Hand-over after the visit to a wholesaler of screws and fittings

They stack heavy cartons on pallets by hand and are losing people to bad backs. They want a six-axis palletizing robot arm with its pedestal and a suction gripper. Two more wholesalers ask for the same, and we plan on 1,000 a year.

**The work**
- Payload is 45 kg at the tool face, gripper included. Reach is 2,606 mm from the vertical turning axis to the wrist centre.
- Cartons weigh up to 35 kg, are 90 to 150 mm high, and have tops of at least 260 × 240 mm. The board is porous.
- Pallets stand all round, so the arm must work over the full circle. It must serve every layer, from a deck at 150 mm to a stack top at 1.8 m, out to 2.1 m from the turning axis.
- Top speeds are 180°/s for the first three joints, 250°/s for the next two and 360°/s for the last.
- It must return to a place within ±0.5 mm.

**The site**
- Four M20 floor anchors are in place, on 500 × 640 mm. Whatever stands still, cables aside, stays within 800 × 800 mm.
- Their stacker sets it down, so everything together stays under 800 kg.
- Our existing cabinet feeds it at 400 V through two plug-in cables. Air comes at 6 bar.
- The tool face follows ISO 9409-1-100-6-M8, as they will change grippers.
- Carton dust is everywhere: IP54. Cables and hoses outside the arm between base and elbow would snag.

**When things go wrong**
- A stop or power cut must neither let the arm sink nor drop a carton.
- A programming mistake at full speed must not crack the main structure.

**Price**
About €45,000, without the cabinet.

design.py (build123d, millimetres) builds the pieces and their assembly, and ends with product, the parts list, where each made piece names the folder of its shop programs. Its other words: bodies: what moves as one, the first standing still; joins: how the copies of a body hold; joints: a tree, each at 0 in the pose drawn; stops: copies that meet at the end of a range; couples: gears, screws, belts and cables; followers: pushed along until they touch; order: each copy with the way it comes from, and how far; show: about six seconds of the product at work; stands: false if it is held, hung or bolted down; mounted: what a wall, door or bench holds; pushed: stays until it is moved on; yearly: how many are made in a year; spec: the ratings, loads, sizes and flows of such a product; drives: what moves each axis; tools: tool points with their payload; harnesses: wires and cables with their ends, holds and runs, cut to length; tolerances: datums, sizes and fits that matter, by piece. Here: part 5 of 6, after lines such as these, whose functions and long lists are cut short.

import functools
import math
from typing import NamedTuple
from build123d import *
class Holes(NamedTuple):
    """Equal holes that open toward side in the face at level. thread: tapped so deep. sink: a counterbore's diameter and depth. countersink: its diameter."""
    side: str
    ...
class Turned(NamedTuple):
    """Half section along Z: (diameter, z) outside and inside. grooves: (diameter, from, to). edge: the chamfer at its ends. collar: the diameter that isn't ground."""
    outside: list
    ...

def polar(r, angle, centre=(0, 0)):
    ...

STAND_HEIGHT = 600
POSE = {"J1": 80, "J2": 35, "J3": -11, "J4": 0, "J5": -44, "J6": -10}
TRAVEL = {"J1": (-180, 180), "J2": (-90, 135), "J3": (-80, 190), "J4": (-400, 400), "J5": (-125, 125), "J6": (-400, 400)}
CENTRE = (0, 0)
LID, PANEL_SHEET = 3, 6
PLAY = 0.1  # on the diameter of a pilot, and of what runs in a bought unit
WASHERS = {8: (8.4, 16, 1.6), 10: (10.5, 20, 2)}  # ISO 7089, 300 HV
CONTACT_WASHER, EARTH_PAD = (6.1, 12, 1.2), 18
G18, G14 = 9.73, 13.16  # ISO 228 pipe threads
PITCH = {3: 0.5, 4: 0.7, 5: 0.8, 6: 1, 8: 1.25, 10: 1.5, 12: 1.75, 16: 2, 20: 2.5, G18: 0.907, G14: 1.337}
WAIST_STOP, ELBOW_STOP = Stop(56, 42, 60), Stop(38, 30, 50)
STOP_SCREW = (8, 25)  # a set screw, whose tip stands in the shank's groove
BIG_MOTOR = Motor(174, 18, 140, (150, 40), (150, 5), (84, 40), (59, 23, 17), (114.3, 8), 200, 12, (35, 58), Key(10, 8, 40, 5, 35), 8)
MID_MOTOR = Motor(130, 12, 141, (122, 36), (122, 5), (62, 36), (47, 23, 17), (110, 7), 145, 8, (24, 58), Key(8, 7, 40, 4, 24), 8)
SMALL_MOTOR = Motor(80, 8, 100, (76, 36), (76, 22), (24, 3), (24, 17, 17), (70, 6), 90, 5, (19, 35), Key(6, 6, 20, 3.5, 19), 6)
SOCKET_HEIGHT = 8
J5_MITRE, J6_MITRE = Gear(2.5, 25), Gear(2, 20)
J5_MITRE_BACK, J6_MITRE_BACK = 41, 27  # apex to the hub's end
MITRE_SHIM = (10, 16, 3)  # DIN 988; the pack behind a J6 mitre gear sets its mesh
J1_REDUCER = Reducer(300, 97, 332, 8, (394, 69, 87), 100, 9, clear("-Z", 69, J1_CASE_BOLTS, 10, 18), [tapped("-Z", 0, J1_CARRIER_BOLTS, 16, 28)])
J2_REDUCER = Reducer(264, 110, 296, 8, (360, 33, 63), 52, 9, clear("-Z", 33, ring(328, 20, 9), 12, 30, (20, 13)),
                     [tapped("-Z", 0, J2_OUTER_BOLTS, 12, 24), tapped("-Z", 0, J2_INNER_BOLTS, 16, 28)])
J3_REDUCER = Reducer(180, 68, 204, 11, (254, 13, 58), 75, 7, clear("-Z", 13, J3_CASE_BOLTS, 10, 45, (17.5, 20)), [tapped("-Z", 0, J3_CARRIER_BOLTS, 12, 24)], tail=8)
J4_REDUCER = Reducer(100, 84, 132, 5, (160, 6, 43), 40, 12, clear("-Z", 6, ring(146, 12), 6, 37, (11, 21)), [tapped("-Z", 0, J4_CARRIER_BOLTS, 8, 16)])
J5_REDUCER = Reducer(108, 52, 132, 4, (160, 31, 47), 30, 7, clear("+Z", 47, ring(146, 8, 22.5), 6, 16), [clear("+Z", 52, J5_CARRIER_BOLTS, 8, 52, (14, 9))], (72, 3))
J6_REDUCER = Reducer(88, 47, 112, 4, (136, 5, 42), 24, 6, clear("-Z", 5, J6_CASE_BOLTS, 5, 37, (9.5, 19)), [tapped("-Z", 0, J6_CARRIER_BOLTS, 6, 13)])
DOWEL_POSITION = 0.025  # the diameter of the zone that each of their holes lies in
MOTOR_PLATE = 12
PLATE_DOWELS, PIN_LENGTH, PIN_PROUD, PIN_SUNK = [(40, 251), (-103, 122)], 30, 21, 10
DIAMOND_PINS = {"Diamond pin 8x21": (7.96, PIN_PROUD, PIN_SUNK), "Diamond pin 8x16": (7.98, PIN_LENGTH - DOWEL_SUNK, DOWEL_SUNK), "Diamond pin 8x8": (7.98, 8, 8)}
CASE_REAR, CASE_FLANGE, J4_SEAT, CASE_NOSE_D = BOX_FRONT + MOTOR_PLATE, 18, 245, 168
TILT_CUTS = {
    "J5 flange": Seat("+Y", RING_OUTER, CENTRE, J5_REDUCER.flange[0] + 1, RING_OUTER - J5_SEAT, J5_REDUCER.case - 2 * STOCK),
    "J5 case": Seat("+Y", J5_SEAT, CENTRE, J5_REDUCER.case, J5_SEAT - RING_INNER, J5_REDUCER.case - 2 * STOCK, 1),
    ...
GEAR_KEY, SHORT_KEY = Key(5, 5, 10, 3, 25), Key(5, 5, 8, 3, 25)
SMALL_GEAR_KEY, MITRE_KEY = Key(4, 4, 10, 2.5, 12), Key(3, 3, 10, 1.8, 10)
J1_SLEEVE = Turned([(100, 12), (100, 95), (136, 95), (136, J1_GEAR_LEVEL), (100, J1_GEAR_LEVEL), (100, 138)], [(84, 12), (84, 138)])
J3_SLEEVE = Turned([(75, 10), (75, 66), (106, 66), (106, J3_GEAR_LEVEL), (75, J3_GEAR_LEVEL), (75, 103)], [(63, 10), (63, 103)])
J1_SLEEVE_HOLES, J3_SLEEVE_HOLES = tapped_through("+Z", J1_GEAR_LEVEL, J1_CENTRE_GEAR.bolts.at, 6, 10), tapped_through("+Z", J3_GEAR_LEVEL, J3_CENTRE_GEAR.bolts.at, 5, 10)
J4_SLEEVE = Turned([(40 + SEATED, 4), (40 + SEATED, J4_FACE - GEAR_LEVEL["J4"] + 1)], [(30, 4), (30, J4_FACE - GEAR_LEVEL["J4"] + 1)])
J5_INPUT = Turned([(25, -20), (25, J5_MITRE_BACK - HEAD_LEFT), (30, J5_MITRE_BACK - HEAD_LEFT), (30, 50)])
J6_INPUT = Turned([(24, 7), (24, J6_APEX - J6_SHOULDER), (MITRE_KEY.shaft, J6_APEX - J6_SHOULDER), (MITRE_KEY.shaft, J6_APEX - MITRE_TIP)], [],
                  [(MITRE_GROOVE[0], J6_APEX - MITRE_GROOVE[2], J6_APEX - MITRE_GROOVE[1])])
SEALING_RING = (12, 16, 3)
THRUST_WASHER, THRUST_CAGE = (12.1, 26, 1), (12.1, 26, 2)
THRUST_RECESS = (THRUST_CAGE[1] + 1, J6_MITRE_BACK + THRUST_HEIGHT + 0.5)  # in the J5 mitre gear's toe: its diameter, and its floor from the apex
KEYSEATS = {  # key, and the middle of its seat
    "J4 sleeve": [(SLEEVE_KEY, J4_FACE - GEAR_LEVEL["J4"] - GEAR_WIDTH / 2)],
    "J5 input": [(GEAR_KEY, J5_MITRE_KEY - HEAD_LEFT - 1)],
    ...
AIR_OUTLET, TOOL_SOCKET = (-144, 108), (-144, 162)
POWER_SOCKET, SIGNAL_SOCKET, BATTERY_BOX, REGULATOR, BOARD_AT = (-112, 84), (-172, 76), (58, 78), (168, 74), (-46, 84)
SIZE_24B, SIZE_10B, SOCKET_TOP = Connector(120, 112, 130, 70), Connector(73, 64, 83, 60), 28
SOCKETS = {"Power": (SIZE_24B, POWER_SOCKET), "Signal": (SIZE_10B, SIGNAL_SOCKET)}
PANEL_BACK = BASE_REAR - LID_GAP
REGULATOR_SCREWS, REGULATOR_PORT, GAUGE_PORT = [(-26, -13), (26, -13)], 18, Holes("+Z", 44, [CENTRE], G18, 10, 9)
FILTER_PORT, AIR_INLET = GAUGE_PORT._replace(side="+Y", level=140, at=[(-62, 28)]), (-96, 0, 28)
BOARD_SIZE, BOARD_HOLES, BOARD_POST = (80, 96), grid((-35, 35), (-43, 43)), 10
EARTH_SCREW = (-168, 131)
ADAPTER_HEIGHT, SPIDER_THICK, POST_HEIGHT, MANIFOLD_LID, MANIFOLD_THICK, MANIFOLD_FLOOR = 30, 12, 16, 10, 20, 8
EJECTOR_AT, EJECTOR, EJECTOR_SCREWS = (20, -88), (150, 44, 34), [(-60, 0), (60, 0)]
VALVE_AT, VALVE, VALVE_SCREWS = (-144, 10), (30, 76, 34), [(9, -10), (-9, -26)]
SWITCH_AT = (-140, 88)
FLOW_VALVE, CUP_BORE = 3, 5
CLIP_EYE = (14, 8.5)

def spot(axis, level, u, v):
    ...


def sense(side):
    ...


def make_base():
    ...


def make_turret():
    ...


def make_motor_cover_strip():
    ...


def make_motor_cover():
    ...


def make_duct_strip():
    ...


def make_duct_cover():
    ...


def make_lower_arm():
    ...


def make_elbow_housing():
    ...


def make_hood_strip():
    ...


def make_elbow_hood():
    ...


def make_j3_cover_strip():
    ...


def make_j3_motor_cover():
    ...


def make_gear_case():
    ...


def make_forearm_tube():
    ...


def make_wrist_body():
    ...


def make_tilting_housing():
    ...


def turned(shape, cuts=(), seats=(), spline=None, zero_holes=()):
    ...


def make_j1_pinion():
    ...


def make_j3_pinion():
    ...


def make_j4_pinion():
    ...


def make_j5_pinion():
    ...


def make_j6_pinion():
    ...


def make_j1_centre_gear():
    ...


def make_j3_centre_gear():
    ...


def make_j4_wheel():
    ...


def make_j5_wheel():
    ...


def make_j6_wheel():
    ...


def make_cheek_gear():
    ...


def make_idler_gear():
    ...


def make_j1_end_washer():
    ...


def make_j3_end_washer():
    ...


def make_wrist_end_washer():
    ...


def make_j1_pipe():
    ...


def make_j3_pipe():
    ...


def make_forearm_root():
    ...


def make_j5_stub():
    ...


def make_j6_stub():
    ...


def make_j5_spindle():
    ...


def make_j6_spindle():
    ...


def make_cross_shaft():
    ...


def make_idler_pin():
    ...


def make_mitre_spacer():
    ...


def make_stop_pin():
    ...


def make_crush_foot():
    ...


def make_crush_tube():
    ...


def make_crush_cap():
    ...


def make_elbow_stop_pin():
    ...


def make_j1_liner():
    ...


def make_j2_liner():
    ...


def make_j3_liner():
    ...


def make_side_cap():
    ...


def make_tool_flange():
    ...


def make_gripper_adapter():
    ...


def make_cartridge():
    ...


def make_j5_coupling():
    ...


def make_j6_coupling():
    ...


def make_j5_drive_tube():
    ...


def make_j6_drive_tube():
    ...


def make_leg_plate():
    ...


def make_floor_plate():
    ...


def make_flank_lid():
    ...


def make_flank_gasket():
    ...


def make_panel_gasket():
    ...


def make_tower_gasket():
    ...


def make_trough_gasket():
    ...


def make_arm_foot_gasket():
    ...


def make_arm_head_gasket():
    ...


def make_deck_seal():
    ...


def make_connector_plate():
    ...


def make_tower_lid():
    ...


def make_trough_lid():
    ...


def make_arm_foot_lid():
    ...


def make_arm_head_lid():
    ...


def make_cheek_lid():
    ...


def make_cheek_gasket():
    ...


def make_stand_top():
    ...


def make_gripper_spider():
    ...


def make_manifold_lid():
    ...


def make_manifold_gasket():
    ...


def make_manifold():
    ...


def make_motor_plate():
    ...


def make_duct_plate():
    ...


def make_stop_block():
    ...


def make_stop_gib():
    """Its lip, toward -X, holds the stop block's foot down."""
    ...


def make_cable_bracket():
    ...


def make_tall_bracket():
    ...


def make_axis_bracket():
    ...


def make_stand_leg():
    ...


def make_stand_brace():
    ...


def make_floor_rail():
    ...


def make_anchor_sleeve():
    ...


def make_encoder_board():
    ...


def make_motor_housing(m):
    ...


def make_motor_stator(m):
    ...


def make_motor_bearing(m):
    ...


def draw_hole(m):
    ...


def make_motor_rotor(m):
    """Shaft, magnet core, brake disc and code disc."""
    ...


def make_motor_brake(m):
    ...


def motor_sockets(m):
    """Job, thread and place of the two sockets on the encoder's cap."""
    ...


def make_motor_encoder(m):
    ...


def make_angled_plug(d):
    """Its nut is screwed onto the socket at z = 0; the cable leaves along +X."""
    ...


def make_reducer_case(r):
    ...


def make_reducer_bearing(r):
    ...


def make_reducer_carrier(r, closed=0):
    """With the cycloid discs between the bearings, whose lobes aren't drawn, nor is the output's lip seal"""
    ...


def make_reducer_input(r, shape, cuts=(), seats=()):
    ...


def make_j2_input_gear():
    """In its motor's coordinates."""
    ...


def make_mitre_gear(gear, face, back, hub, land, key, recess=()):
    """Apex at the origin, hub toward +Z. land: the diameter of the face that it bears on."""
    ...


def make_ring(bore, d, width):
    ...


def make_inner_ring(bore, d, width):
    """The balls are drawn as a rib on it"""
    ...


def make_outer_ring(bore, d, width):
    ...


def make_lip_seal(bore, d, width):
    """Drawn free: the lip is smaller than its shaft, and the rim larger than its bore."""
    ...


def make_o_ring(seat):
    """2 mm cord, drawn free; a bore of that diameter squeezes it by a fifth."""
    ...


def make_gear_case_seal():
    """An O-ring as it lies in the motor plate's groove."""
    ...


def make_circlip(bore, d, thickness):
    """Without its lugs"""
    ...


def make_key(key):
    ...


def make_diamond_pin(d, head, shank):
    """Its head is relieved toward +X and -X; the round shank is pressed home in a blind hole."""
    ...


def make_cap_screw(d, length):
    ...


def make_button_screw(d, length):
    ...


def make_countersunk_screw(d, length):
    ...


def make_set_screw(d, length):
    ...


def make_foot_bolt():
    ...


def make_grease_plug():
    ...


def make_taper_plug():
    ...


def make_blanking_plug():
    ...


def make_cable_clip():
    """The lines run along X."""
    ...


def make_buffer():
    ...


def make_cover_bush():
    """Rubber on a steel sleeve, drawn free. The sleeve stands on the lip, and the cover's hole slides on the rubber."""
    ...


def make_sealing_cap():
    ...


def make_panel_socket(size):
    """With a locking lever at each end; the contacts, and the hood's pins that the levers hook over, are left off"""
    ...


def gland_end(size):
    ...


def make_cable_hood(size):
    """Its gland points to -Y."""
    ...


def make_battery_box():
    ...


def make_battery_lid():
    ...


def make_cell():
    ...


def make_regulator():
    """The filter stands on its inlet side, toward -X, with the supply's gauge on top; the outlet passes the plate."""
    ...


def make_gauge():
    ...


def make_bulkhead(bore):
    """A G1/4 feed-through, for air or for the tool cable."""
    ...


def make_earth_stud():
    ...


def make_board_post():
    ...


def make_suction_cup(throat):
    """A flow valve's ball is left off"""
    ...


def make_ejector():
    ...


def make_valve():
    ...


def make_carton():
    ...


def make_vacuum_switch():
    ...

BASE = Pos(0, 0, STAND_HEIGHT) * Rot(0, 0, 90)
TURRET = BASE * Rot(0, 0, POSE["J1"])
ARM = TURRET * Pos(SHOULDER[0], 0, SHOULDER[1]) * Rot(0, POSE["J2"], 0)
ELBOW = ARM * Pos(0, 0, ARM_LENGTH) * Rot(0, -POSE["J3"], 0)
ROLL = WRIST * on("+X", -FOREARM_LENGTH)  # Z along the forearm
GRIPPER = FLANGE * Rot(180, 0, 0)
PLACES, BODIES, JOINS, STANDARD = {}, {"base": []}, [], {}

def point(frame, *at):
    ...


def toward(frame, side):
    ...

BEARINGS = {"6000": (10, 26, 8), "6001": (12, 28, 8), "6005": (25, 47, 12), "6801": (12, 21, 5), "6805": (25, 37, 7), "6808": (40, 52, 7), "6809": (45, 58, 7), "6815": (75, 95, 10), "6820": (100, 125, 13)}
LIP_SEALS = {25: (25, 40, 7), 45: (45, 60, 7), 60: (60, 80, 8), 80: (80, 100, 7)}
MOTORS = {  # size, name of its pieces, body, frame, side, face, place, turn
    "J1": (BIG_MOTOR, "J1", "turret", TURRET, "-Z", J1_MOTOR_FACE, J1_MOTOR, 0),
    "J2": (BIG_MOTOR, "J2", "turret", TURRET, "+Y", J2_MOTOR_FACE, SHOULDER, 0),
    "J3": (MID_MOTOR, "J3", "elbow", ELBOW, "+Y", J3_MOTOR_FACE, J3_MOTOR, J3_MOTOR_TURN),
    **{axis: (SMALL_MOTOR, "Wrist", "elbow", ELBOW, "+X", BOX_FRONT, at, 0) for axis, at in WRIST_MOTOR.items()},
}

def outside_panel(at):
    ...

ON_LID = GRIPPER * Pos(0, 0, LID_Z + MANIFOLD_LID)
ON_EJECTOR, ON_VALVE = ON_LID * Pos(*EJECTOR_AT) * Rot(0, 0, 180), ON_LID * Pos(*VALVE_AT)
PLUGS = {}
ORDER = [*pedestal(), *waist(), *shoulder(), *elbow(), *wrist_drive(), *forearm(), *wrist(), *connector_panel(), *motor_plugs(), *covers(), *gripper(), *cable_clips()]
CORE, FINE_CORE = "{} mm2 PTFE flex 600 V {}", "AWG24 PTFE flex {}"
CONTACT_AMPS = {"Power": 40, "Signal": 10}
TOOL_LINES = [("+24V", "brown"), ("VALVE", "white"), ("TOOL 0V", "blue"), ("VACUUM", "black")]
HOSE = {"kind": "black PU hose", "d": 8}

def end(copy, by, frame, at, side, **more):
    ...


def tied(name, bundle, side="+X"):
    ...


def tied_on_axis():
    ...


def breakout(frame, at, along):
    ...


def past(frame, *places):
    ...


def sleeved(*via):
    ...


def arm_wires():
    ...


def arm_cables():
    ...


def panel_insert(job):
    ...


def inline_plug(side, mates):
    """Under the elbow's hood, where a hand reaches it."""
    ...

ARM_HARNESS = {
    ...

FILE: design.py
    "ends": {
        "power": panel_insert("Power"), "signal": panel_insert("Signal"),
        "earth": end("Earth stud-3", "ring M5", BASE, (PANEL_BACK + 5, *EARTH_SCREW), "+Y", row=toward(BASE, "+X")),
        "base earth": end("Earth stud-1", "ring M5", PLACES["Earth stud"][0], (0, 0, 5), "+X", row=toward(BASE, "-Z")),
        "arm earth": end("Earth stud-2", "ring M5", PLACES["Earth stud"][1], (0, 0, 5), "-Y", row=toward(ARM, "+Y")),
        "air in": end("Air regulator-1", "fitting", outside_panel(REGULATOR), (0, 0, -24), "-Z"),
        "board": {"board": "Encoder board-1", "ref": "J1"},
        **{f"{axis} board": {"board": "Encoder board-1", "ref": f"J{k + 2}", "keyed": "numbered sleeves"} for k, axis in enumerate(MOTORS)},
        **{name: {**plug, "keyed": "insert coding and numbered sleeves", "fitted_in_place": name == "J3 power", **({"mm2": 6} if "M23" in plug["by"] else {})} for name, plug in PLUGS.items()},
        "air out": end("Air outlet-1", "fitting", ELBOW, (CASE_REAR - 24, *AIR_OUTLET), "-X"),
        "tool": inline_plug("-X", "Tool leads.plug"),
    },
    "holds": {
        "panel": breakout(BASE, (-238, -12, 108), (1, 1, 0)), "base": tied("base", 22), "axis": tied_on_axis(), "roof": tied("roof", 21, "-X"),
        "bay": tied("bay", 17, "-X"), "shoulder": breakout(TURRET, (-160, -130, 548), (1, -1, 0)),
        "trough": tied("trough", 17, "-X"), "duct": tied("duct", 17, "-X"), "arm foot": tied("arm foot", 17, "-X"), "arm head": tied("arm head", 17, "-X"),
        "chamber": tied("chamber", 7, "+Z"), "hood": tied("hood", 15, "+Z"),
    },
    "runs": [
        ["signal", 220, *past(BASE, (-232, -128, 50)), "board"], {"via": ["signal", 205, *past(BASE, (-262, -140, 112)), "panel"], "cover": "twisted"},
        ["earth", 95, "power"], *[[f"{axis} board", length, "panel"] for axis, length in zip(MOTORS, (75, 75, 75, 80, 90, 100))],
        # Service loops lie in the base: the connector plate comes 200 off its seat with every plug, the earth and the hose on it
        {"via": ["power", 540, *past(BASE, (-175, -142, 108), (-105, -112, 55), (-165, -88, 16), (-245, -60, 35)), "base"], "cover": "ties"},
        {"via": ["panel", 480, *past(BASE, (-195, 35, 115), (-140, 80, 90), (-160, 115, 40), (-225, 85, 22), (-248, 18, 55), (-212, -18, 78)), "base"], "cover": "ties"},
        ["base earth", 600, *past(BASE, (-140, -105, 140), (-75, -80, 85), (-35, -85, 40), (-85, -80, 10), (-160, -75, 45), (-235, -100, 66)), "power"],  # the last to come taut
        ["air in", 1180, *past(BASE, (-200, 140, 60), (-60, 170, 30), (60, 130, 25), (70, 40, 50)), *past(TURRET, (12, 0, 170), (8, 0, 330), (-26, -22, 460)), "roof"],  # the hose passes the base's ties, and twists over all this length
        {"via": ["base", 215, *past(BASE, (-95, -14, 48), (-35, -2, 14)), "axis"], "cover": "ties"},
        ["axis", 530, *past(TURRET, (-10, -4, 170), (-12, -12, 330), (-36, -34, 460)), "roof"],  # every core twists over all this length, loose and nearly straight
        ["roof", 190, *past(TURRET, (-115, -56, 588), (-165, -88, 572)), "shoulder"], ["shoulder", 140, "J1 power"], ["shoulder", 130, "J1 encoder"],
        sleeved("shoulder", 355, *past(TURRET, (-80, -240, 545), (20, -266, 520)), "J2 power"), sleeved("shoulder", 355, *past(TURRET, (-70, -225, 585), (20, -255, 610)), "J2 encoder"),
        {"via": ["roof", 235, *past(TURRET, (-115, -36, 592), (-175, -36, 560)), "bay", 295, *past(TURRET, (-92, -18, 420), (-68, 22, 358)), "trough"], "cover": "ties"},
        {"via": ["trough", 275, *past(TURRET, (-52, 225, 352), (-10, 275, 385)), "duct"], "cover": "ties"},
        ["duct", 470, *past(TURRET, (125, 275, 540), (155, 230, 572)), *past(ARM, (0, 150, 20), (0, 150, 100)), "arm foot"],
        {"via": ["arm foot", 848, "arm head"], "cover": "ties"}, ["arm foot", 170, *past(ARM, (2, 172, 295), (26, 156, 305)), "arm earth"],
        ["arm head", 505, *past(ARM, (6, 184, 1115), (4, 120, 1158)), *past(ELBOW, (6, 0, 4), (-5, -70, 15)), "hood"],
        ["arm head", 405, *past(ARM, (-14, 176, 1110), (-14, 120, 1142)), *past(ELBOW, (-10, 0, -14)), "chamber"],
        ["chamber", 150, "J3 power"], ["chamber", 155, "J3 encoder"],
        sleeved("hood", 235, *past(ELBOW, (-50, -100, 165), (-88, -40, 185)), "J4 power"), sleeved("hood", 235, *past(ELBOW, (-50, -100, 160), (-85, -40, 168)), "J4 encoder"),
        ["hood", 130, *past(ELBOW, (-45, -118, 160)), "J5 power"], ["hood", 145, *past(ELBOW, (-50, -95, 160)), "J5 encoder"],
        sleeved("hood", 235, *past(ELBOW, (-15, -115, 155), (-35, -165, 160), (-68, -140, 140)), "J6 power"), ["hood", 130, *past(ELBOW, (-35, -105, 155), (-62, -75, 170)), "J6 encoder"],
        ["hood", 185, *past(ELBOW, (0, -125, 145), (45, -144, 120)), "air out"], ["hood", 170, "tool"],
    ],
    "wires": [
        ["PE", "power.39", "earth.1", "6 mm2 green-yellow flex"], ["PE", "power.40", "base earth.1", "6 mm2 green-yellow flex"], ["PE", "power.25", "arm earth.1", CORE.format(2.5, "green-yellow")],
        *arm_wires(),
    ],
    "cables": list(arm_cables()),
}
TOOL_LEADS = {
    "name": "Tool leads", "after": "@wrist",
    "ends": {"socket": end("Tool socket-1", "lead", ELBOW, (CASE_REAR - 24, *TOOL_SOCKET), "-X", pitch=2), "plug": inline_plug("+X", "Arm.tool")},
    "runs": [["socket", 84, "plug"]], "wires": [[net, f"socket.{k + 1}", f"plug.{k + 1}", f"AWG24 {colour}", 0.1] for k, (net, colour) in enumerate(TOOL_LINES)],
}
BATTERY_LEADS = {
    "name": "Battery", "after": "Encoder board-1",
    "ends": {"box": end("Battery box-1", "lead", outside_panel(BATTERY_BOX), (0, 0, -52), "-Z", pitch=3), "board": {"board": "Encoder board-1", "ref": "BT1"}},
    "runs": [{"via": ["box", 180, *past(BASE, (-250, 30, 50), (-270, -50, 40)), "board"], "cover": "twisted"}],
    "wires": [["0V", "box.1", "board.2", "AWG24 black", 0.01], ["BAT+", "box.2", "board.1", "AWG24 red", 0.01]],
}
WINDING = [(110, 315, 330), (85, 0, 420), (72, 90, 450), (85, 180, 520), (170, 260, 680), (140, 310, 880), (80, 0, 980), (64, 90, 1000), (68, 155, 1045)]  # radius, angle, z
TOOL_HARNESS = {  # wound loosely round the forearm, so that J4 can turn; the slack for J5 and J6 stands off the cheek, clear of the fork and above the manifold
    "name": "Tool",
    "ends": {
        "socket": end("Tool socket-1", "M12 4", ELBOW, (CASE_REAR + 20, *TOOL_SOCKET), "+X"), "air": end("Air outlet-1", "fitting", ELBOW, (CASE_REAR + 20, *AIR_OUTLET), "+X"),
        "inlet": end("Valve-1", "fitting", ON_VALVE, (0, 4, VALVE[2] + 18), "+Z"), "coil": end("Valve-1", "M8 3", ON_VALVE, (0, 25, VALVE[2] + 14), "+Z"),
        "switch": end("Vacuum switch-1", "M8 4", ON_LID, (*SWITCH_AT, 40), "+Z"),
    },
    "holds": {
        **{name: {"by": f"Cable clip-{k + 1}", **breakout(PLACES["Cable clip"][k], (0, *CLIP_EYE), "+X")} for k, name in enumerate(("elbow", "forearm"))},
        "gripper": tied("gripper", 13),
    },
    "runs": [
        ["socket", 190, "elbow"], ["air", 185, "elbow"],
        {"via": ["elbow", 1590, *past(ROLL, *[(*polar(r, angle), z) for r, angle, z in WINDING]), "forearm"], "cover": "sleeve"},
        {"via": ["forearm", 930, *past(GRIPPER, (100, 120, 170), (90, 230, 100), (190, 260, 40), (250, 160, 10), (170, 80, -10), (70, 72, -26)), "gripper"], "cover": "sleeve"},
        ["gripper", 215, *past(GRIPPER, (-85, 62, 0), (-122, 30, 42)), "inlet"], ["gripper", 200, *past(GRIPPER, (-90, 68, 10), (-128, 48, 52)), "coil"],
        ["gripper", 180, *past(GRIPPER, (-80, 78, 0), (-118, 86, 42)), "switch"],
    ],
    "cables": [
        {**HOSE, "from": "air", "to": "inlet"},
        {"kind": "2x0.34 robot cable", "from": "socket", "to": "coil", "cores": [["VALVE", "2", "4", "white", 0.1], ["TOOL 0V", "3", "3", "blue", 0.1]]},
        {"kind": "3x0.34 robot cable", "from": "socket", "to": "switch", "cores": [["+24V", "1", "1", "brown", 0.05], ["TOOL 0V", "3", "3", "blue", 0.05], ["VACUUM", "4", "4", "black", 0.01]]},
    ],
}
EJECTOR_HOSE = {
    "name": "Ejector hose", "after": "Valve-1",
    "ends": {"valve": end("Valve-1", "fitting", ON_VALVE, (0, -VALVE[1] / 2 - 10, VALVE[2] / 2), "-Y"),
             "ejector": end("Ejector-1", "fitting", ON_EJECTOR, (EJECTOR[0] / 2 + 14, 0, EJECTOR[2] / 2), "+X")},
    "runs": [["valve", 103, "ejector"]], "cables": [{**HOSE, "from": "valve", "to": "ejector"}],
}


def cabinet_cable(job, d, amps, length):
    """It drops past the pedestal, and goes on across the floor."""
    (size, at), x, floor = SOCKETS[job], PANEL_BACK - PANEL_SHEET - 66, d / 2 - STAND_HEIGHT
    return {"name": f"{job} cable",
            "ends": {"robot": end(f"{job} socket-1", "heavy-duty", outside_panel(at), gland_end(size), "-Y", drawn=f"{job} hood-1", amps=CONTACT_AMPS[job]),
                     "cabinet": {"by": "open", "at": point(BASE, x - 130, at[0] - 330, floor), "out": toward(BASE, (1, 3, 0))}},
            "runs": [["robot", length, *past(BASE, (x - 5, at[0] - 10, -300), (x - 50, at[0] - 110, floor + 70)), "cabinet"]],
            "cables": [{"kind": f"screened {job.lower()} cable", "d": d, "from": "robot", "to": "cabinet", "amps": amps}]}


AIR_SUPPLY = {
    "name": "Air supply",
    "ends": {"regulator": end("Air regulator-1", "fitting", outside_panel(REGULATOR), AIR_INLET, "-X"),
             "main": {"by": "open", "at": point(BASE, -520, 300, HOSE["d"] / 2 - STAND_HEIGHT), "out": toward(BASE, "+X")}},
    "runs": [["regulator", 780, *past(BASE, (-356, 325, -40), (-375, 305, -480)), "main"]], "cables": [{**HOSE, "from": "regulator", "to": "main"}],
}
HARNESSES = [ARM_HARNESS, TOOL_LEADS, BATTERY_LEADS, TOOL_HARNESS, EJECTOR_HOSE, AIR_SUPPLY, cabinet_cable("Power", 24, 25, 840), cabinet_cable("Signal", 16, 1, 840)]


if __name__ == "__main__":
    def placed(piece, shape):
        return [place * shape for place in PLACES[piece]]

    assembly = Compound(children=[
        *placed("Floor rail", make_floor_rail()),  # Floor rail
        *placed("Stand leg", make_stand_leg()),  # Stand leg
        *placed("Anchor sleeve", make_anchor_sleeve()),  # Anchor sleeve
        *placed("Leg plate", make_leg_plate()),  # Leg plate
        *placed("Floor plate", make_floor_plate()),  # Floor plate
        *placed("Stand brace", make_stand_brace()),  # Stand brace
        *placed("Stand top", make_stand_top()),  # Stand top
        *placed("J1 reducer case", make_reducer_case(J1_REDUCER)),  # J1 reducer case
        *placed("J1 reducer carrier", make_reducer_carrier(J1_REDUCER)),  # J1 reducer carrier
        *placed("J1 main bearing", make_reducer_bearing(J1_REDUCER)),  # J1 main bearing
        *placed("J1 reducer input", make_reducer_input(J1_REDUCER, J1_SLEEVE, [J1_SLEEVE_HOLES])),  # J1 reducer input
        *placed("O-ring 332", make_o_ring(J1_REDUCER.case)),  # O-ring 332
        *placed("J1 centre gear", make_j1_centre_gear()),  # J1 centre gear
        *placed("Cap screw M6x20", make_cap_screw(6, 20)),  # Cap screw M6x20
        *placed("Bearing 6820 inner ring", make_inner_ring(*BEARINGS["6820"])),  # Bearing 6820 inner ring
        *placed("Bearing 6820 outer ring", make_outer_ring(*BEARINGS["6820"])),  # Bearing 6820 outer ring
        *placed("Base", make_base()),  # Base
        *placed("O-ring 154", make_o_ring(154)),  # O-ring 154
        *placed("Earth stud", make_earth_stud()),  # Earth stud
        *placed("Turret", make_turret()),  # Turret
        *placed("Lip seal 80", make_lip_seal(*LIP_SEALS[80])),  # Lip seal 80
        *placed("Cap screw M10x35", make_cap_screw(10, 35)),  # Cap screw M10x35
        *placed("Cap screw M16x45", make_cap_screw(16, 45)),  # Cap screw M16x45
        *placed("J1 pipe", make_j1_pipe()),  # J1 pipe
        *placed("J1 liner", make_j1_liner()),  # J1 liner
        *placed("O-ring 80", make_o_ring(80)),  # O-ring 80
        *placed("Cap screw M5x14", make_cap_screw(5, 14)),  # Cap screw M5x14
        *placed("Tall bracket", make_tall_bracket()),  # Tall bracket
        *placed("Axis bracket", make_axis_bracket()),  # Axis bracket
        *placed("Cap screw M5x8", make_cap_screw(5, 8)),  # Cap screw M5x8
        *placed("J1 motor housing", make_motor_housing(BIG_MOTOR)),  # J1 motor housing
        *placed("J1 motor stator", make_motor_stator(BIG_MOTOR)),  # J1 motor stator
        *placed("J1 motor brake", make_motor_brake(BIG_MOTOR)),  # J1 motor brake
        *placed("J1 motor encoder", make_motor_encoder(BIG_MOTOR)),  # J1 motor encoder
        *placed("J1 motor bearing", make_motor_bearing(BIG_MOTOR)),  # J1 motor bearing
        *placed("J1 motor rotor", make_motor_rotor(BIG_MOTOR)),  # J1 motor rotor
        *placed("O-ring 114", make_o_ring(BIG_MOTOR.pilot[0])),  # O-ring 114
        *placed("Key 10x40", make_key(BIG_MOTOR.key)),  # Key 10x40
        *placed("J1 pinion", make_j1_pinion()),  # J1 pinion
        *placed("J1 end washer", make_j1_end_washer()),  # J1 end washer
        *placed("Countersunk screw M8x25", make_countersunk_screw(8, 25)),  # Countersunk screw M8x25
        *placed("Cap screw M12x35", make_cap_screw(12, 35)),  # Cap screw M12x35
        *placed("Foot washer", make_ring(21, 37, 3)),  # Foot washer
        *placed("Foot bolt", make_foot_bolt()),  # Foot bolt
        *placed("Stop block", make_stop_block()),  # Stop block
        *placed("Stop gib", make_stop_gib()),  # Stop gib
        *placed("Cap screw M8x20", make_cap_screw(8, 20)),  # Cap screw M8x20
        *placed("Stop pin", make_stop_pin()),  # Stop pin
        *placed("Stop sleeve", make_ring(*WAIST_STOP.sleeve)),  # Stop sleeve
        *placed("Elbow stop pin", make_elbow_stop_pin()),  # Elbow stop pin
        *placed("Elbow stop sleeve", make_ring(*ELBOW_STOP.sleeve)),  # Elbow stop sleeve
        *placed("Set screw M8x25", make_set_screw(*STOP_SCREW)),  # Set screw M8x25
        *placed("Cable bracket", make_cable_bracket()),  # Cable bracket
        *placed("Grease plug", make_grease_plug()),  # Grease plug
        *placed("Crush foot", make_crush_foot()),  # Crush foot
        *placed("Countersunk screw M8x16", make_countersunk_screw(8, 16)),  # Countersunk screw M8x16
        *placed("Crush tube", make_crush_tube()),  # Crush tube
        *placed("Crush cap", make_crush_cap()),  # Crush cap
        *placed("Buffer", make_buffer()),  # Buffer
        *placed("J2 reducer case", make_reducer_case(J2_REDUCER)),  # J2 reducer case
        *placed("J2 reducer carrier", make_reducer_carrier(J2_REDUCER, closed=6)),  # J2 reducer carrier
        *placed("J2 main bearing", make_reducer_bearing(J2_REDUCER)),  # J2 main bearing
        *placed("O-ring 296", make_o_ring(J2_REDUCER.case)),  # O-ring 296
        *placed("Lower arm", make_lower_arm()),  # Lower arm
        *placed("Cap screw M12x45", make_cap_screw(12, 45)),  # Cap screw M12x45
        *placed("Cap screw M16x50", make_cap_screw(16, 50)),  # Cap screw M16x50
        *placed("Taper plug", make_taper_plug()),  # Taper plug
        *placed("J2 motor housing", make_motor_housing(BIG_MOTOR)),  # J2 motor housing
        *placed("J2 motor stator", make_motor_stator(BIG_MOTOR)),  # J2 motor stator
        *placed("J2 motor brake", make_motor_brake(BIG_MOTOR)),  # J2 motor brake
        *placed("J2 motor encoder", make_motor_encoder(BIG_MOTOR)),  # J2 motor encoder
        *placed("J2 motor bearing", make_motor_bearing(BIG_MOTOR)),  # J2 motor bearing
        *placed("J2 motor rotor", make_motor_rotor(BIG_MOTOR)),  # J2 motor rotor
        *placed("J2 reducer input", make_j2_input_gear()),  # J2 reducer input
        *placed("Cap screw M8x80", make_cap_screw(8, 80)),  # Cap screw M8x80
        *placed("Cap screw M12x30", make_cap_screw(12, 30)),  # Cap screw M12x30
        *placed("Duct plate", make_duct_plate()),  # Duct plate
        *placed("J2 liner", make_j2_liner()),  # J2 liner
        *placed("J3 reducer case", make_reducer_case(J3_REDUCER)),  # J3 reducer case
        *placed("J3 reducer carrier", make_reducer_carrier(J3_REDUCER)),  # J3 reducer carrier
        *placed("J3 main bearing", make_reducer_bearing(J3_REDUCER)),  # J3 main bearing
        *placed("J3 reducer input", make_reducer_input(J3_REDUCER, J3_SLEEVE, [J3_SLEEVE_HOLES])),  # J3 reducer input
        *placed("O-ring 204", make_o_ring(J3_REDUCER.case)),  # O-ring 204
        *placed("J3 centre gear", make_j3_centre_gear()),  # J3 centre gear
        *placed("Cap screw M5x16", make_cap_screw(5, 16)),  # Cap screw M5x16
        *placed("Bearing 6815 inner ring", make_inner_ring(*BEARINGS["6815"])),  # Bearing 6815 inner ring
        *placed("Bearing 6815 outer ring", make_outer_ring(*BEARINGS["6815"])),  # Bearing 6815 outer ring
        *placed("Elbow housing", make_elbow_housing()),  # Elbow housing
        *placed("Lip seal 60", make_lip_seal(*LIP_SEALS[60])),  # Lip seal 60
        *placed("Cap screw M10x45", make_cap_screw(10, 45)),  # Cap screw M10x45
        *placed("O-ring 102", make_o_ring(102)),  # O-ring 102
        *placed("Cap screw M12x40", make_cap_screw(12, 40)),  # Cap screw M12x40
        *placed("J3 pipe", make_j3_pipe()),  # J3 pipe
        *placed("J3 liner", make_j3_liner()),  # J3 liner
        *placed("O-ring 60", make_o_ring(60)),  # O-ring 60
        *placed("J3 motor housing", make_motor_housing(MID_MOTOR)),  # J3 motor housing
        *placed("J3 motor stator", make_motor_stator(MID_MOTOR)),  # J3 motor stator

        *placed("J3 motor brake", make_motor_brake(MID_MOTOR)),  # J3 motor brake
        *placed("J3 motor encoder", make_motor_encoder(MID_MOTOR)),  # J3 motor encoder
        *placed("J3 motor bearing", make_motor_bearing(MID_MOTOR)),  # J3 motor bearing
        *placed("J3 motor rotor", make_motor_rotor(MID_MOTOR)),  # J3 motor rotor
        *placed("O-ring 110", make_o_ring(MID_MOTOR.pilot[0])),  # O-ring 110
        *placed("Key 8x40", make_key(MID_MOTOR.key)),  # Key 8x40
        *placed("J3 pinion", make_j3_pinion()),  # J3 pinion
        *placed("J3 end washer", make_j3_end_washer()),  # J3 end washer
        *placed("Countersunk screw M8x60", make_countersunk_screw(8, 60)),  # Countersunk screw M8x60
        *placed("Cap screw M8x25", make_cap_screw(8, 25)),  # Cap screw M8x25
        *placed("Forearm root", make_forearm_root()),  # Forearm root
        *placed("Bearing 6005 inner ring", make_inner_ring(*BEARINGS["6005"])),  # Bearing 6005 inner ring
        *placed("Bearing 6005 outer ring", make_outer_ring(*BEARINGS["6005"])),  # Bearing 6005 outer ring
        *placed("J5 stub", make_j5_stub()),  # J5 stub
        *placed("Needle bearing", make_ring(12.03, 16, 10)),  # Needle bearing
        *placed("Sealing ring", make_lip_seal(*SEALING_RING)),  # Sealing ring
        *placed("Key 5x10", make_key(GEAR_KEY)),  # Key 5x10
        *placed("J5 wheel", make_j5_wheel()),  # J5 wheel
        *placed("J6 stub", make_j6_stub()),  # J6 stub
        *placed("Key 4x10", make_key(SMALL_GEAR_KEY)),  # Key 4x10
        *placed("Circlip 12", make_circlip(11.5, 18, 1)),  # Circlip 12
        *placed("J6 wheel", make_j6_wheel()),  # J6 wheel
        *placed("Bearing 6801 inner ring", make_inner_ring(*BEARINGS["6801"])),  # Bearing 6801 inner ring
        *placed("Bearing 6801 outer ring", make_outer_ring(*BEARINGS["6801"])),  # Bearing 6801 outer ring
        *placed("Gear case", make_gear_case()),  # Gear case
        *placed("Bearing 6808 inner ring", make_inner_ring(*BEARINGS["6808"])),  # Bearing 6808 inner ring
        *placed("Bearing 6808 outer ring", make_outer_ring(*BEARINGS["6808"])),  # Bearing 6808 outer ring
        *placed("J4 reducer case", make_reducer_case(J4_REDUCER)),  # J4 reducer case
        *placed("J4 reducer carrier", make_reducer_carrier(J4_REDUCER)),  # J4 reducer carrier
        *placed("J4 main bearing", make_reducer_bearing(J4_REDUCER)),  # J4 main bearing
        *placed("J4 reducer input", make_reducer_input(J4_REDUCER, J4_SLEEVE, seats=KEYSEATS["J4 sleeve"])),  # J4 reducer input
        *placed("Cap screw M6x30", make_cap_screw(6, 30)),  # Cap screw M6x30
        *placed("J4 wheel", make_j4_wheel()),  # J4 wheel
        *placed("Washer M8", make_ring(*WASHERS[8])),  # Washer M8
        *placed("Washer M10", make_ring(*WASHERS[10])),  # Washer M10
        *placed("Contact washer", make_ring(*CONTACT_WASHER)),  # Contact washer
        *placed("Cap screw M10x50", make_cap_screw(10, 50)),  # Cap screw M10x50
        *placed("Cap screw M8x35", make_cap_screw(8, 35)),  # Cap screw M8x35
        *placed("Circlip 25", make_circlip(23.9, 30, 1.2)),  # Circlip 25
        *placed("Lip seal 25", make_lip_seal(*LIP_SEALS[25])),  # Lip seal 25
        *placed("Key 5x8", make_key(SHORT_KEY)),  # Key 5x8
        *placed("Key 3x10", make_key(MITRE_KEY)),  # Key 3x10
        *placed("Dowel 8x30", turned(Turned([(8, 0), (8, PIN_LENGTH)], edge=0.8))),  # Dowel 8x30
        *placed("Diamond pin 8x16", make_diamond_pin(*DIAMOND_PINS["Diamond pin 8x16"])),  # Diamond pin 8x16
        *placed("Diamond pin 8x21", make_diamond_pin(*DIAMOND_PINS["Diamond pin 8x21"])),  # Diamond pin 8x21
        *placed("Motor plate", make_motor_plate()),  # Motor plate
        *placed("Gear case seal", make_gear_case_seal()),  # Gear case seal
        *placed("Air outlet", make_bulkhead(6)),  # Air outlet
        *placed("Tool socket", make_bulkhead(0)),  # Tool socket
        *placed("Wrist motor housing", make_motor_housing(SMALL_MOTOR)),  # Wrist motor housing
        *placed("Wrist motor stator", make_motor_stator(SMALL_MOTOR)),  # Wrist motor stator
        *placed("Wrist motor brake", make_motor_brake(SMALL_MOTOR)),  # Wrist motor brake
        *placed("Wrist motor encoder", make_motor_encoder(SMALL_MOTOR)),  # Wrist motor encoder
        *placed("Wrist motor bearing", make_motor_bearing(SMALL_MOTOR)),  # Wrist motor bearing
        *placed("Wrist motor rotor", make_motor_rotor(SMALL_MOTOR)),  # Wrist motor rotor
        *placed("O-ring 70", make_o_ring(SMALL_MOTOR.pilot[0])),  # O-ring 70
        *placed("Key 6x20", make_key(SMALL_MOTOR.key)),  # Key 6x20
        *placed("J4 pinion", make_j4_pinion()),  # J4 pinion
        *placed("Wrist end washer", make_wrist_end_washer()),  # Wrist end washer
        *placed("Countersunk screw M6x40", make_countersunk_screw(6, 40)),  # Countersunk screw M6x40
        *placed("Cap screw M5x18", make_cap_screw(5, 18)),  # Cap screw M5x18
        *placed("J5 pinion", make_j5_pinion()),  # J5 pinion
        *placed("Countersunk screw M6x25", make_countersunk_screw(6, 25)),  # Countersunk screw M6x25
        *placed("Countersunk screw M6x20", make_countersunk_screw(6, 20)),  # Countersunk screw M6x20
        *placed("J6 pinion", make_j6_pinion()),  # J6 pinion
        *placed("J6 drive tube", make_j6_drive_tube()),  # J6 drive tube
        *placed("J6 coupling", make_j6_coupling()),  # J6 coupling
        *placed("J5 drive tube", make_j5_drive_tube()),  # J5 drive tube
        *placed("J5 coupling", make_j5_coupling()),  # J5 coupling
        *placed("Forearm tube", make_forearm_tube()),  # Forearm tube
        *placed("Cap screw M8x30", make_cap_screw(8, 30)),  # Cap screw M8x30
        *placed("J5 spindle", make_j5_spindle()),  # J5 spindle
        *placed("Mitre spacer", make_mitre_spacer()),  # Mitre spacer
        *placed("Bearing 6805 inner ring", make_inner_ring(*BEARINGS["6805"])),  # Bearing 6805 inner ring
        *placed("Bearing 6805 outer ring", make_outer_ring(*BEARINGS["6805"])),  # Bearing 6805 outer ring
        *placed("J6 spindle", make_j6_spindle()),  # J6 spindle
        *placed("J5 reducer case", make_reducer_case(J5_REDUCER)),  # J5 reducer case
        *placed("J5 reducer carrier", make_reducer_carrier(J5_REDUCER)),  # J5 reducer carrier
        *placed("J5 main bearing", make_reducer_bearing(J5_REDUCER)),  # J5 main bearing
        *placed("J5 reducer input", make_reducer_input(J5_REDUCER, J5_INPUT, seats=KEYSEATS["J5 input"])),  # J5 reducer input
        *placed("O-ring 132", make_o_ring(J5_REDUCER.case)),  # O-ring 132
        *placed("J6 reducer case", make_reducer_case(J6_REDUCER)),  # J6 reducer case
        *placed("J6 reducer carrier", make_reducer_carrier(J6_REDUCER, closed=6)),  # J6 reducer carrier
        *placed("J6 main bearing", make_reducer_bearing(J6_REDUCER)),  # J6 main bearing
        *placed("J6 reducer input", make_reducer_input(J6_REDUCER, J6_INPUT, seats=KEYSEATS["J6 input"])),  # J6 reducer input
        *placed("O-ring 112", make_o_ring(J6_REDUCER.case)),  # O-ring 112
        *placed("Wrist body", make_wrist_body()),  # Wrist body
        *placed("Sealing cap", make_sealing_cap()),  # Sealing cap
        *placed("Lip seal 45", make_lip_seal(*LIP_SEALS[45])),  # Lip seal 45
        *placed("Circlip 37", make_circlip(33, 39, 1.5)),  # Circlip 37
        *placed("J5 mitre gear", make_mitre_gear(J5_MITRE, 12, J5_MITRE_BACK, 34, 31, GEAR_KEY, THRUST_RECESS)),  # J5 mitre gear
        *placed("Thrust washer", make_ring(*THRUST_WASHER)),  # Thrust washer
        *placed("Thrust needle cage", make_ring(*THRUST_CAGE)),  # Thrust needle cage
        *placed("J6 mitre gear", make_mitre_gear(J6_MITRE, 9, J6_MITRE_BACK, 26, 25, MITRE_KEY)),  # J6 mitre gear
        *placed("Mitre shim", make_ring(MITRE_SHIM[0] + PLAY, *MITRE_SHIM[1:])),  # Mitre shim
        *placed("Bearing 6809 inner ring", make_inner_ring(*BEARINGS["6809"])),  # Bearing 6809 inner ring
        *placed("Bearing 6809 outer ring", make_outer_ring(*BEARINGS["6809"])),  # Bearing 6809 outer ring
        *placed("Tilting housing", make_tilting_housing()),  # Tilting housing
        *placed("Cartridge", make_cartridge()),  # Cartridge
        *placed("O-ring 48", make_o_ring(TILT_CUTS["cartridge O-ring"].d)),  # O-ring 48
        *placed("Cap screw M4x12", make_cap_screw(4, 12)),  # Cap screw M4x12
        *placed("Cross shaft", make_cross_shaft()),  # Cross shaft
        *placed("Bearing 6001 inner ring", make_inner_ring(*BEARINGS["6001"])),  # Bearing 6001 inner ring
        *placed("Bearing 6001 outer ring", make_outer_ring(*BEARINGS["6001"])),  # Bearing 6001 outer ring
        *placed("Cheek gear", make_cheek_gear()),  # Cheek gear
        *placed("Cap screw M4x10", make_cap_screw(4, 10)),  # Cap screw M4x10
        *placed("Idler pin", make_idler_pin()),  # Idler pin
        *placed("Countersunk screw M4x12", make_countersunk_screw(4, 12)),  # Countersunk screw M4x12
        *placed("Idler gear", make_idler_gear()),  # Idler gear
        *placed("Bearing 6000 inner ring", make_inner_ring(*BEARINGS["6000"])),  # Bearing 6000 inner ring
        *placed("Bearing 6000 outer ring", make_outer_ring(*BEARINGS["6000"])),  # Bearing 6000 outer ring
        *placed("Circlip 10", make_circlip(9.6, 14, 1)),  # Circlip 10
        *placed("Cheek gasket", make_cheek_gasket()),  # Cheek gasket
        *placed("Cheek lid", make_cheek_lid()),  # Cheek lid
        *placed("Cap screw M8x55", make_cap_screw(8, 55)),  # Cap screw M8x55
        *placed("Side cap", make_side_cap()),  # Side cap
        *placed("Cap screw M6x35", make_cap_screw(6, 35)),  # Cap screw M6x35
        *placed("Cap screw M5x25", make_cap_screw(5, 25)),  # Cap screw M5x25
        *placed("Tool flange", make_tool_flange()),  # Tool flange
        *placed("Cap screw M6x16", make_cap_screw(6, 16)),  # Cap screw M6x16
        *placed("Connector plate", make_connector_plate()),  # Connector plate
        *placed("Panel gasket", make_panel_gasket()),  # Panel gasket
        *placed("Power socket", make_panel_socket(SIZE_24B)),  # Power socket
        *placed("Signal socket", make_panel_socket(SIZE_10B)),  # Signal socket
        *placed("Battery box", make_battery_box()),  # Battery box
        *placed("Cell", make_cell()),  # Cell
        *placed("Battery lid", make_battery_lid()),  # Battery lid
        *placed("Cap screw M4x16", make_cap_screw(4, 16)),  # Cap screw M4x16
        *placed("Air regulator", make_regulator()),  # Air regulator
        *placed("Air gauge", make_gauge()),  # Air gauge
        *placed("Board post", make_board_post()),  # Board post
        *placed("Encoder board", make_encoder_board()),  # Encoder board
        *placed("Cap screw M3x6", make_cap_screw(3, 6)),  # Cap screw M3x6
        *placed("Button screw M6x16", make_button_screw(6, 16)),  # Button screw M6x16
        *placed("Power hood", make_cable_hood(SIZE_24B)),  # Power hood
        *placed("Signal hood", make_cable_hood(SIZE_10B)),  # Signal hood
        *placed("Motor plug M23", make_angled_plug(23)),  # Motor plug M23
        *placed("Motor plug M17", make_angled_plug(17)),  # Motor plug M17
        *placed("Tower lid", make_tower_lid()),  # Tower lid
        *placed("Tower gasket", make_tower_gasket()),  # Tower gasket
        *placed("Flank lid", make_flank_lid()),  # Flank lid
        *placed("Flank gasket", make_flank_gasket()),  # Flank gasket
        *placed("Button screw M6x12", make_button_screw(6, 12)),  # Button screw M6x12
        *placed("Trough lid", make_trough_lid()),  # Trough lid
        *placed("Trough gasket", make_trough_gasket()),  # Trough gasket
        *placed("Arm foot lid", make_arm_foot_lid()),  # Arm foot lid
        *placed("Arm foot gasket", make_arm_foot_gasket()),  # Arm foot gasket
        *placed("Arm head lid", make_arm_head_lid()),  # Arm head lid
        *placed("Arm head gasket", make_arm_head_gasket()),  # Arm head gasket
        *placed("Blanking plug", make_blanking_plug()),  # Blanking plug
        *placed("Duct cover", make_duct_cover()),  # Duct cover
        *placed("Motor cover", make_motor_cover()),  # Motor cover
        *placed("J3 motor cover", make_j3_motor_cover()),  # J3 motor cover
        *placed("Elbow hood", make_elbow_hood()),  # Elbow hood
        *placed("Duct strip", make_duct_strip()),  # Duct strip
        *placed("Deck seal", make_deck_seal()),  # Deck seal
        *placed("Motor cover strip", make_motor_cover_strip()),  # Motor cover strip
        *placed("J3 cover strip", make_j3_cover_strip()),  # J3 cover strip
        *placed("Hood strip", make_hood_strip()),  # Hood strip
        *placed("Cover bush", make_cover_bush()),  # Cover bush
        *placed("Manifold", make_manifold()),  # Manifold
        *placed("Suction cup", make_suction_cup(FLOW_VALVE)),  # Suction cup
        *placed("Open suction cup", make_suction_cup(CUP_BORE)),  # Open suction cup
        *placed("Manifold gasket", make_manifold_gasket()),  # Manifold gasket
        *placed("Manifold lid", make_manifold_lid()),  # Manifold lid
        *placed("Ejector", make_ejector()),  # Ejector
        *placed("O-ring 32", make_o_ring(32)),  # O-ring 32
        *placed("Cap screw M4x40", make_cap_screw(4, 40)),  # Cap screw M4x40
        *placed("Valve", make_valve()),  # Valve
        *placed("Vacuum switch", make_vacuum_switch()),  # Vacuum switch
        *placed("Gripper post", make_ring(8.4, 20, POST_HEIGHT)),  # Gripper post
        *placed("Diamond pin 8x8", make_diamond_pin(*DIAMOND_PINS["Diamond pin 8x8"])),  # Diamond pin 8x8
        *placed("Gripper adapter", make_gripper_adapter()),  # Gripper adapter
        *placed("Gripper spider", make_gripper_spider()),  # Gripper spider
        *placed("Cap screw M8x40", make_cap_screw(8, 40)),  # Cap screw M8x40
        *placed("Carton", make_carton()),  # Carton
        *placed("Cable clip", make_cable_clip()),  # Cable clip
        *placed("Cap screw M5x10", make_cap_screw(5, 10)),  # Cap screw M5x10
    ])


# ================================================================ Product
YELLOW, DARK, GREY = "#f2cd14 paint", "#38393c paint", "#c9cbcd paint"
MADE = {  # by material and finish
    ("ductile iron", DARK): ["Base"],
    ("ductile iron", YELLOW): ["Turret", "Lower arm", "Wrist body", "Tilting housing"],
    # The elbow housing, the gear case and the forearm go to a heat treater for T6 before they are machined; their steps leave this out
    ("aluminium A356", YELLOW): ["Motor cover", "Duct cover", "Elbow housing", "Elbow hood", "J3 motor cover", "Gear case", "Forearm tube"],
    ("aluminium 6061-T6", YELLOW): ["Motor plate", "Duct plate", "Forearm root"],
    ("aluminium 6061-T6", "aluminium"): ["Gripper spider", "Manifold lid", "Manifold"],
    ("aluminium 6061-T6", "black anodised"): ["Side cap", "Gripper adapter"],
    ("mild steel S235", GREY): ["Stand top", "Stand leg", "Stand brace", "Floor rail", "Anchor sleeve", "Leg plate", "Floor plate"],
    ("steel DC01", YELLOW): ["Tower lid", "Trough lid", "Arm foot lid", "Arm head lid", "Cheek lid"],
    ("mild steel S235", DARK): ["Connector plate", "Flank lid"],
    ("steel DC01", "zinc steel"): ["Cable bracket", "Tall bracket"],
    ("steel C45", "blackened steel"): ["Stop block", "Stop gib", "J1 pipe", "J3 pipe", "J1 end washer", "J3 end washer", "Wrist end washer", "Cartridge", "Mitre spacer", "Tool flange"],
    ("case-hardening steel 16MnCr5", "oiled steel"): ["J1 pinion", "J3 pinion", "J4 pinion", "J5 pinion", "J6 pinion", "J1 centre gear", "J3 centre gear", "J4 wheel", "J5 wheel", "J6 wheel", "Cheek gear", "Idler gear",
                                                      "J5 coupling", "J6 coupling"],
    ("alloy steel 42CrMo4", "oiled steel"): ["J5 stub", "J5 spindle", "Cross shaft", "Idler pin"],
    ("structural steel S355", "blackened steel"): ["Stop pin", "Elbow stop pin", "Crush foot", "Crush tube", "Crush cap"],
    ("structural steel S355", "oiled steel"): ["J5 drive tube", "J6 drive tube"],
    ("acetal (POM)", "white plastic"): ["J1 liner", "J2 liner", "J3 liner"],
    ("foam", "black rubber"): ["Panel gasket", "Flank gasket", "Tower gasket", "Trough gasket", "Arm foot gasket", "Arm head gasket", "Deck seal"],  # closed-cell EPDM
    ("case-hardening steel 16MnCr5", "ground steel"): ["J6 stub", "J6 spindle"],
    ("rubber NBR", "black rubber"): ["Cheek gasket", "Manifold gasket"],
    ("FR4", "green"): ["Encoder board"],
    ("mild steel S235", "zinc steel"): ["Axis bracket"],
}


def threads(*cuts):
    return [{"male": False, "d": cut.d, "pitch": PITCH[cut.d], "from": list(spot(cut.side, cut.level, *at)), "to": list(spot(cut.side, cut.level - sense(cut.side) * cut.thread, *at))}
            for cut in cuts if isinstance(cut, Holes) and cut.thread for at in cut.at]


def stud(d, end, start=0):
    return [{"male": True, "d": d, "pitch": PITCH[d], "from": [0, 0, start], "to": [0, 0, end]}]


def socket_thread(male, d, place=Location()):
    return {"male": male, "d": d, "pitch": 1, "from": point(place, 0, 0, 0), "to": point(place, 0, 0, SOCKET_HEIGHT + (0 if male else 2))}


def bought(name, material, finish, grams=None, tapped_holes=None):
    return {"bought": name, "material": material, "finish": finish, **({"grams": grams} if grams else {}), **({"threads": tapped_holes} if tapped_holes else {})}


def motor_pieces(name, m, sold_as, grams):
    parts = {"housing": ("aluminium", "black paint", 0.17), "stator": ("electrical steel and copper", "copper", 0.28), "rotor": ("steel", "bright steel", 0.3),
             "brake": ("steel", "dark grey paint", 0.2), "encoder": ("PBT-GF30", "#c0281e plastic", 0.02), "bearing": ("bearing steel", "ground steel", 0.015)}
    tapped_parts = {"rotor": threads(draw_hole(m)), "encoder": [socket_thread(True, d, place) for _, d, place in motor_sockets(m)]}
    return {f"{name} motor {part}": bought(sold_as, material, finish, round(share * grams), tapped_parts.get(part)) for part, (material, finish, share) in parts.items()}


def reducer_pieces(axis, r, sold_as, grams, input_holes=()):
    parts = {"reducer case": ("blackened steel", []), "reducer carrier": ("blackened steel", r.carrier_holes), "main bearing": ("ground steel", []), "reducer input": ("ground steel", input_holes)}
    return {f"{axis} {part}": bought(sold_as, "hardened steel", finish, weight, threads(*holes)) for (part, (finish, holes)), weight in zip(parts.items(), grams)}


# Torque and current at standstill, the power that it gives without end, and the top speed, at which it has less torque
SERVO = "AC servo motor 400 V {}, with 90 V spring brake and absolute encoder"
MITRE = "hardened mitre gear, module {}, {} teeth, bore ground to {} {}, with keyway"
STRIP = "self-adhesive closed-cell EPDM foam strip 8 x 6, cut to length"
POWER_CONNECTOR = "heavy-duty connector size 24 B with locking levers and an earthed frame of six modules: two of 4 pins 830 V 40 A, three of 6 pins 500 V 16 A, one of 12 pins 250 V 10 A"
SIGNAL_CONNECTOR = "heavy-duty connector size 10 B with locking levers, 42 pins 250 V 10 A"
BOUGHT = {
    **motor_pieces("J1", BIG_MOTOR, SERVO.format("4.5 kW, 16 N m at 13 A, 4500 rpm"), 19000),
    **motor_pieces("J2", BIG_MOTOR, SERVO.format("5.5 kW, 30 N m at 25 A, 5000 rpm"), 23000),
    **motor_pieces("J3", MID_MOTOR, SERVO.format("3 kW, 14 N m at 10 A, 4000 rpm"), 12200),
    **motor_pieces("Wrist", SMALL_MOTOR, SERVO.format("1 kW, 3.2 N m at 3 A, 5000 rpm"), 3700),
    **reducer_pieces("J1", J1_REDUCER, "hollow cycloidal reducer, size 200, 35 to 1, 1960 N m", (10500, 40000, 800, 2800), [J1_SLEEVE_HOLES]),
    **reducer_pieces("J2", J2_REDUCER, "cycloidal reducer, size 450, 161 to 1, 4400 N m", (12500, 44000, 700, 680)),
    **reducer_pieces("J3", J3_REDUCER, "hollow cycloidal reducer, size 120, 36 to 1, 1450 N m", (7300, 10300, 300, 1300), [J3_SLEEVE_HOLES]),
    **reducer_pieces("J4", J4_REDUCER, "hollow cycloidal reducer, size 160, 69 to 1, 400 N m, on taper rollers for a tilting moment of 2200 N m", (3700, 4400, 450, 640)),
    **reducer_pieces("J5", J5_REDUCER, "cycloidal reducer, size 160, 59 to 1, 400 N m", (1770, 3200, 180, 380)),
    **reducer_pieces("J6", J6_REDUCER, "cycloidal reducer, size 136, 61 to 1, 170 N m", (2000, 1800, 110, 170)),
    "J5 mitre gear": bought(MITRE.format(*J5_MITRE, GEAR_KEY.shaft, "R6") + f", toe recessed to {THRUST_RECESS[0]}", "hardened steel", "ground steel", 166),
    "J6 mitre gear": bought(MITRE.format(*J6_MITRE, MITRE_KEY.shaft, "U6"), "hardened steel", "ground steel", 64),
    "Needle bearing": bought("drawn cup needle bearing HK1210, 12 x 16 x 10", "bearing steel", "bright steel", 4.6),
    "Sealing ring": bought("sealing ring G 12 x 16 x 3 for needle bearings, nbr", "rubber NBR", "black rubber", 0.6),
    "Thrust washer": bought("hardened thrust washer AS1226, 12 x 26 x 1", "bearing steel", "bright steel", 3),
    "Thrust needle cage": bought("needle roller thrust bearing AXK1226, 12 x 26 x 2", "bearing steel", "bright steel", 3.4),
    "Mitre shim": bought("pack of shim washers DIN 988, 10 x 16 x 3", "steel", "bright steel", 2.9),
    "Gear case seal": bought("O-ring 195 x 2, NBR 70", "rubber NBR", "black rubber", 2.3),
    "Washer M8": {"bought": "ISO7089 M8", "finish": "blackened steel"},
    "Washer M10": {"bought": "ISO7089 M10", "finish": "blackened steel"},
    "Contact washer": bought("toothed contact washer for earthing, 6.1 x 12 x 1.2", "spring steel", "zinc steel", 0.8),
    "Circlip 10": {**bought("shaft circlip DIN 471 10 x 1", "spring steel", "blackened steel", 0.3), "flexible": True},
    "Circlip 12": {**bought("shaft circlip DIN 471 12 x 1", "spring steel", "blackened steel", 0.5), "flexible": True},
    "Circlip 25": {**bought("shaft circlip DIN 471 25 x 1.2", "spring steel", "blackened steel", 2), "flexible": True},
    "Circlip 37": {**bought("bore circlip DIN 472 37 x 1.5", "spring steel", "blackened steel", 3.7), "flexible": True},
    "Dowel 8x30": {"bought": "ISO2338 8x30"},
    **{name: bought(f"hardened diamond locating pin, head {d} x {head}, shank 8 p6 x {shank}", "hardened steel", "ground steel") for name, (d, head, shank) in DIAMOND_PINS.items()},
    "Foot bolt": {"bought": "ISO4017 M20x60", "finish": "zinc steel"},
    "Foot washer": {"bought": "ISO7089 M20", "finish": "zinc steel"},
    "Grease plug": bought("screw plug DIN 908 G1/4 with sealing ring", "steel", "blackened steel", 13, stud(G14, -8)),
    "Taper plug": bought("taper plug DIN 906 R1/8", "steel", "blackened steel", 4, stud(G18, -8)),
    "Blanking plug": bought("blanking plug for an 8.5 hole", "rubber EPDM", "black rubber", 0.6),
    "Cable clip": bought("rubber-lined cable clip DIN 3016, 13 x 12", "steel", "black rubber", 7),
    "Carton": {**bought("shipping carton 260 x 240 x 90", "card", "#b08a62 paint", 150), "prop": True},
    "Buffer": bought("polyurethane stop buffer 50 x 10 with M10 stud", "polyurethane on steel", "black plastic", 60, stud(10, -12)),
    **{name: bought("polyurethane spring sleeve {1} x {0} x {2}, 90 Shore A".format(*stop.sleeve), "polyurethane rubber", "black rubber", 32)
       for name, stop in (("Stop sleeve", WAIST_STOP), ("Elbow stop sleeve", ELBOW_STOP))},
    "Sealing cap": bought("sealing cap VK 35 x 7, nbr on steel", "rubber NBR", "black rubber", 9),
    "Cover bush": bought("rubber bush 12 x 9 on a steel sleeve for M6", "rubber EPDM", "black rubber", 2),
    **{name: bought(STRIP, "foam", "black rubber", grams) for name, grams in (("Duct strip", 8), ("Motor cover strip", 8), ("J3 cover strip", 5), ("Hood strip", 7))},
    "Motor plug M23": bought("angled power plug M23, 6 pins, 630 V 30 A, for cores to 6 mm2", "zinc", "nickel", 120, [socket_thread(False, 23)]),
    "Motor plug M17": bought("angled plug M17, 6 pins, 630 V 14 A", "zinc", "nickel", 50, [socket_thread(False, 17)]),
    "Power socket": bought(POWER_CONNECTOR, "aluminium", "#8d9094 paint", 370),
    "Power hood": bought(POWER_CONNECTOR, "aluminium", "#8d9094 paint", 480),
    "Signal socket": bought(SIGNAL_CONNECTOR, "aluminium", "#8d9094 paint", 190),
    "Signal hood": bought(SIGNAL_CONNECTOR, "aluminium", "#8d9094 paint", 280),
    "Battery box": bought("panel battery box for 4 C cells, 6 V, with lid and leads", "ABS", "black plastic", 110),
    "Battery lid": bought("panel battery box for 4 C cells, 6 V, with lid and leads", "ABS", "black plastic", 50),
    "Cell": bought("alkaline cell LR14 (C), 1.5 V", "steel", "copper", 68),
    "Air regulator": bought("air filter and regulator 0.5 to 8 bar, push-in 8, two gauge ports G1/8", "aluminium", "dark grey paint", 450, threads(GAUGE_PORT, FILTER_PORT)),
    "Air gauge": bought("pressure gauge 42, G1/8, 0 to 10 bar", "steel", "chrome", 60, stud(G18, 37, GAUGE_PORT.level)),
    "Air outlet": bought("push-in bulkhead fitting G1/4, 8 mm", "brass", "nickel", 28, stud(G14, -MOTOR_PLATE)),
    "Tool socket": bought("M12 panel socket with leads, 4 pins, 24 V 4 A, G1/4", "brass", "nickel", 25, stud(G14, -MOTOR_PLATE)),
    "Earth stud": bought("earth stud M5 with toothed lock washer and two nuts", "brass", "brass", 5, stud(5, -PANEL_SHEET)),
    "Board post": bought("hexagon standoff M3 x 10, male and female", "brass", "nickel", 2, stud(3, -PANEL_SHEET) + threads(Holes("+Z", BOARD_POST, [CENTRE], 3, 7, 7))),
    "Gripper post": bought("aluminium spacer 20 x 8.4 x 16", "aluminium", "aluminium", 11),
    "Suction cup": bought("bellows suction cup 40 mm, 1.5 folds, G1/8 male with sealing ring and a flow valve that shuts at 25 l/min, 42 N", "polyurethane on brass", "#1d2633 plastic", 22, stud(G18, 7.5)),
    "Open suction cup": bought("bellows suction cup 40 mm, 1.5 folds, G1/8 male with sealing ring, 42 N", "polyurethane on brass", "#1d2633 plastic", 19, stud(G18, 7.5)),
    "Ejector": bought("multistage vacuum ejector with silencer, 6 bar, 1080 l/min", "PA6-GF30", "black plastic", 420),
    "Valve": bought("solenoid valve 3/2, normally open, 24 V 2 W, M8 plug to ISO 20401, push-in 8", "aluminium", "black paint", 180),
    "Vacuum switch": bought("vacuum switch G1/8, 24 V PNP, M8 plug, set to -0.34 bar", "stainless steel", "stainless steel", 45, stud(G18, -8)),
}


def hinge(name, fixed, moves, frame, side, level=0, at=CENTRE):
    limits = {"range": [end - POSE[name] for end in TRAVEL[name]]} if name in TRAVEL else {}
    return {"name": name, "type": "hinge", "on": fixed, "moves": moves, "at": point(frame, *spot(side, level, *at)), "axis": toward(frame, side), **limits}


def geared(follows, drive, ratio, follower, driver):
    return {"follows": follows, "drive": drive, "ratio": ratio, "between": [follower, driver]}


def reduced(axis, ratio, follows=None):
    return {**geared(follows or f"{axis} input", axis, ratio, f"{axis} reducer input-1", f"{axis} reducer carrier-1"), "unit": True}


def drive(axis, name, k, rated, peak, speed, **more):
    return {"joint": axis, "by": [f"{name} motor stator-{k}", f"{name} motor rotor-{k}"], "rated": rated, "peak": peak, "speed": speed, "brake": True, **more}


def close_holes(holes):
    inside = holes.level - sense(holes.side) * holes.depth / 2
    return {"features": [{"at": list(spot(holes.side, inside, *at)), "size": "H7", "position": DOWEL_POSITION} for at in holes.at]}


def level_move(seconds, j1, j2, j3, j4=0, j6=0):
    """A move that keeps the gripper level; J4 turns only while the forearm is upright."""
    return {"move": {"J1": j1, "J2": j2, "J3": j3, "J4": j4, "J5": j2 - j3, "J6": j6}, "seconds": seconds}


product = {
    "name": "Six-axis palletizing robot arm, 45 kg",
    "yearly": 1000,
    "pieces": {
        **{name: {"folder": name.lower().replace(" ", "_"), "material": material, "finish": finish} for (material, finish), names in MADE.items() for name in names},
        **BOUGHT, **STANDARD,
    },
    "bodies": BODIES,
    "joins": JOINS,
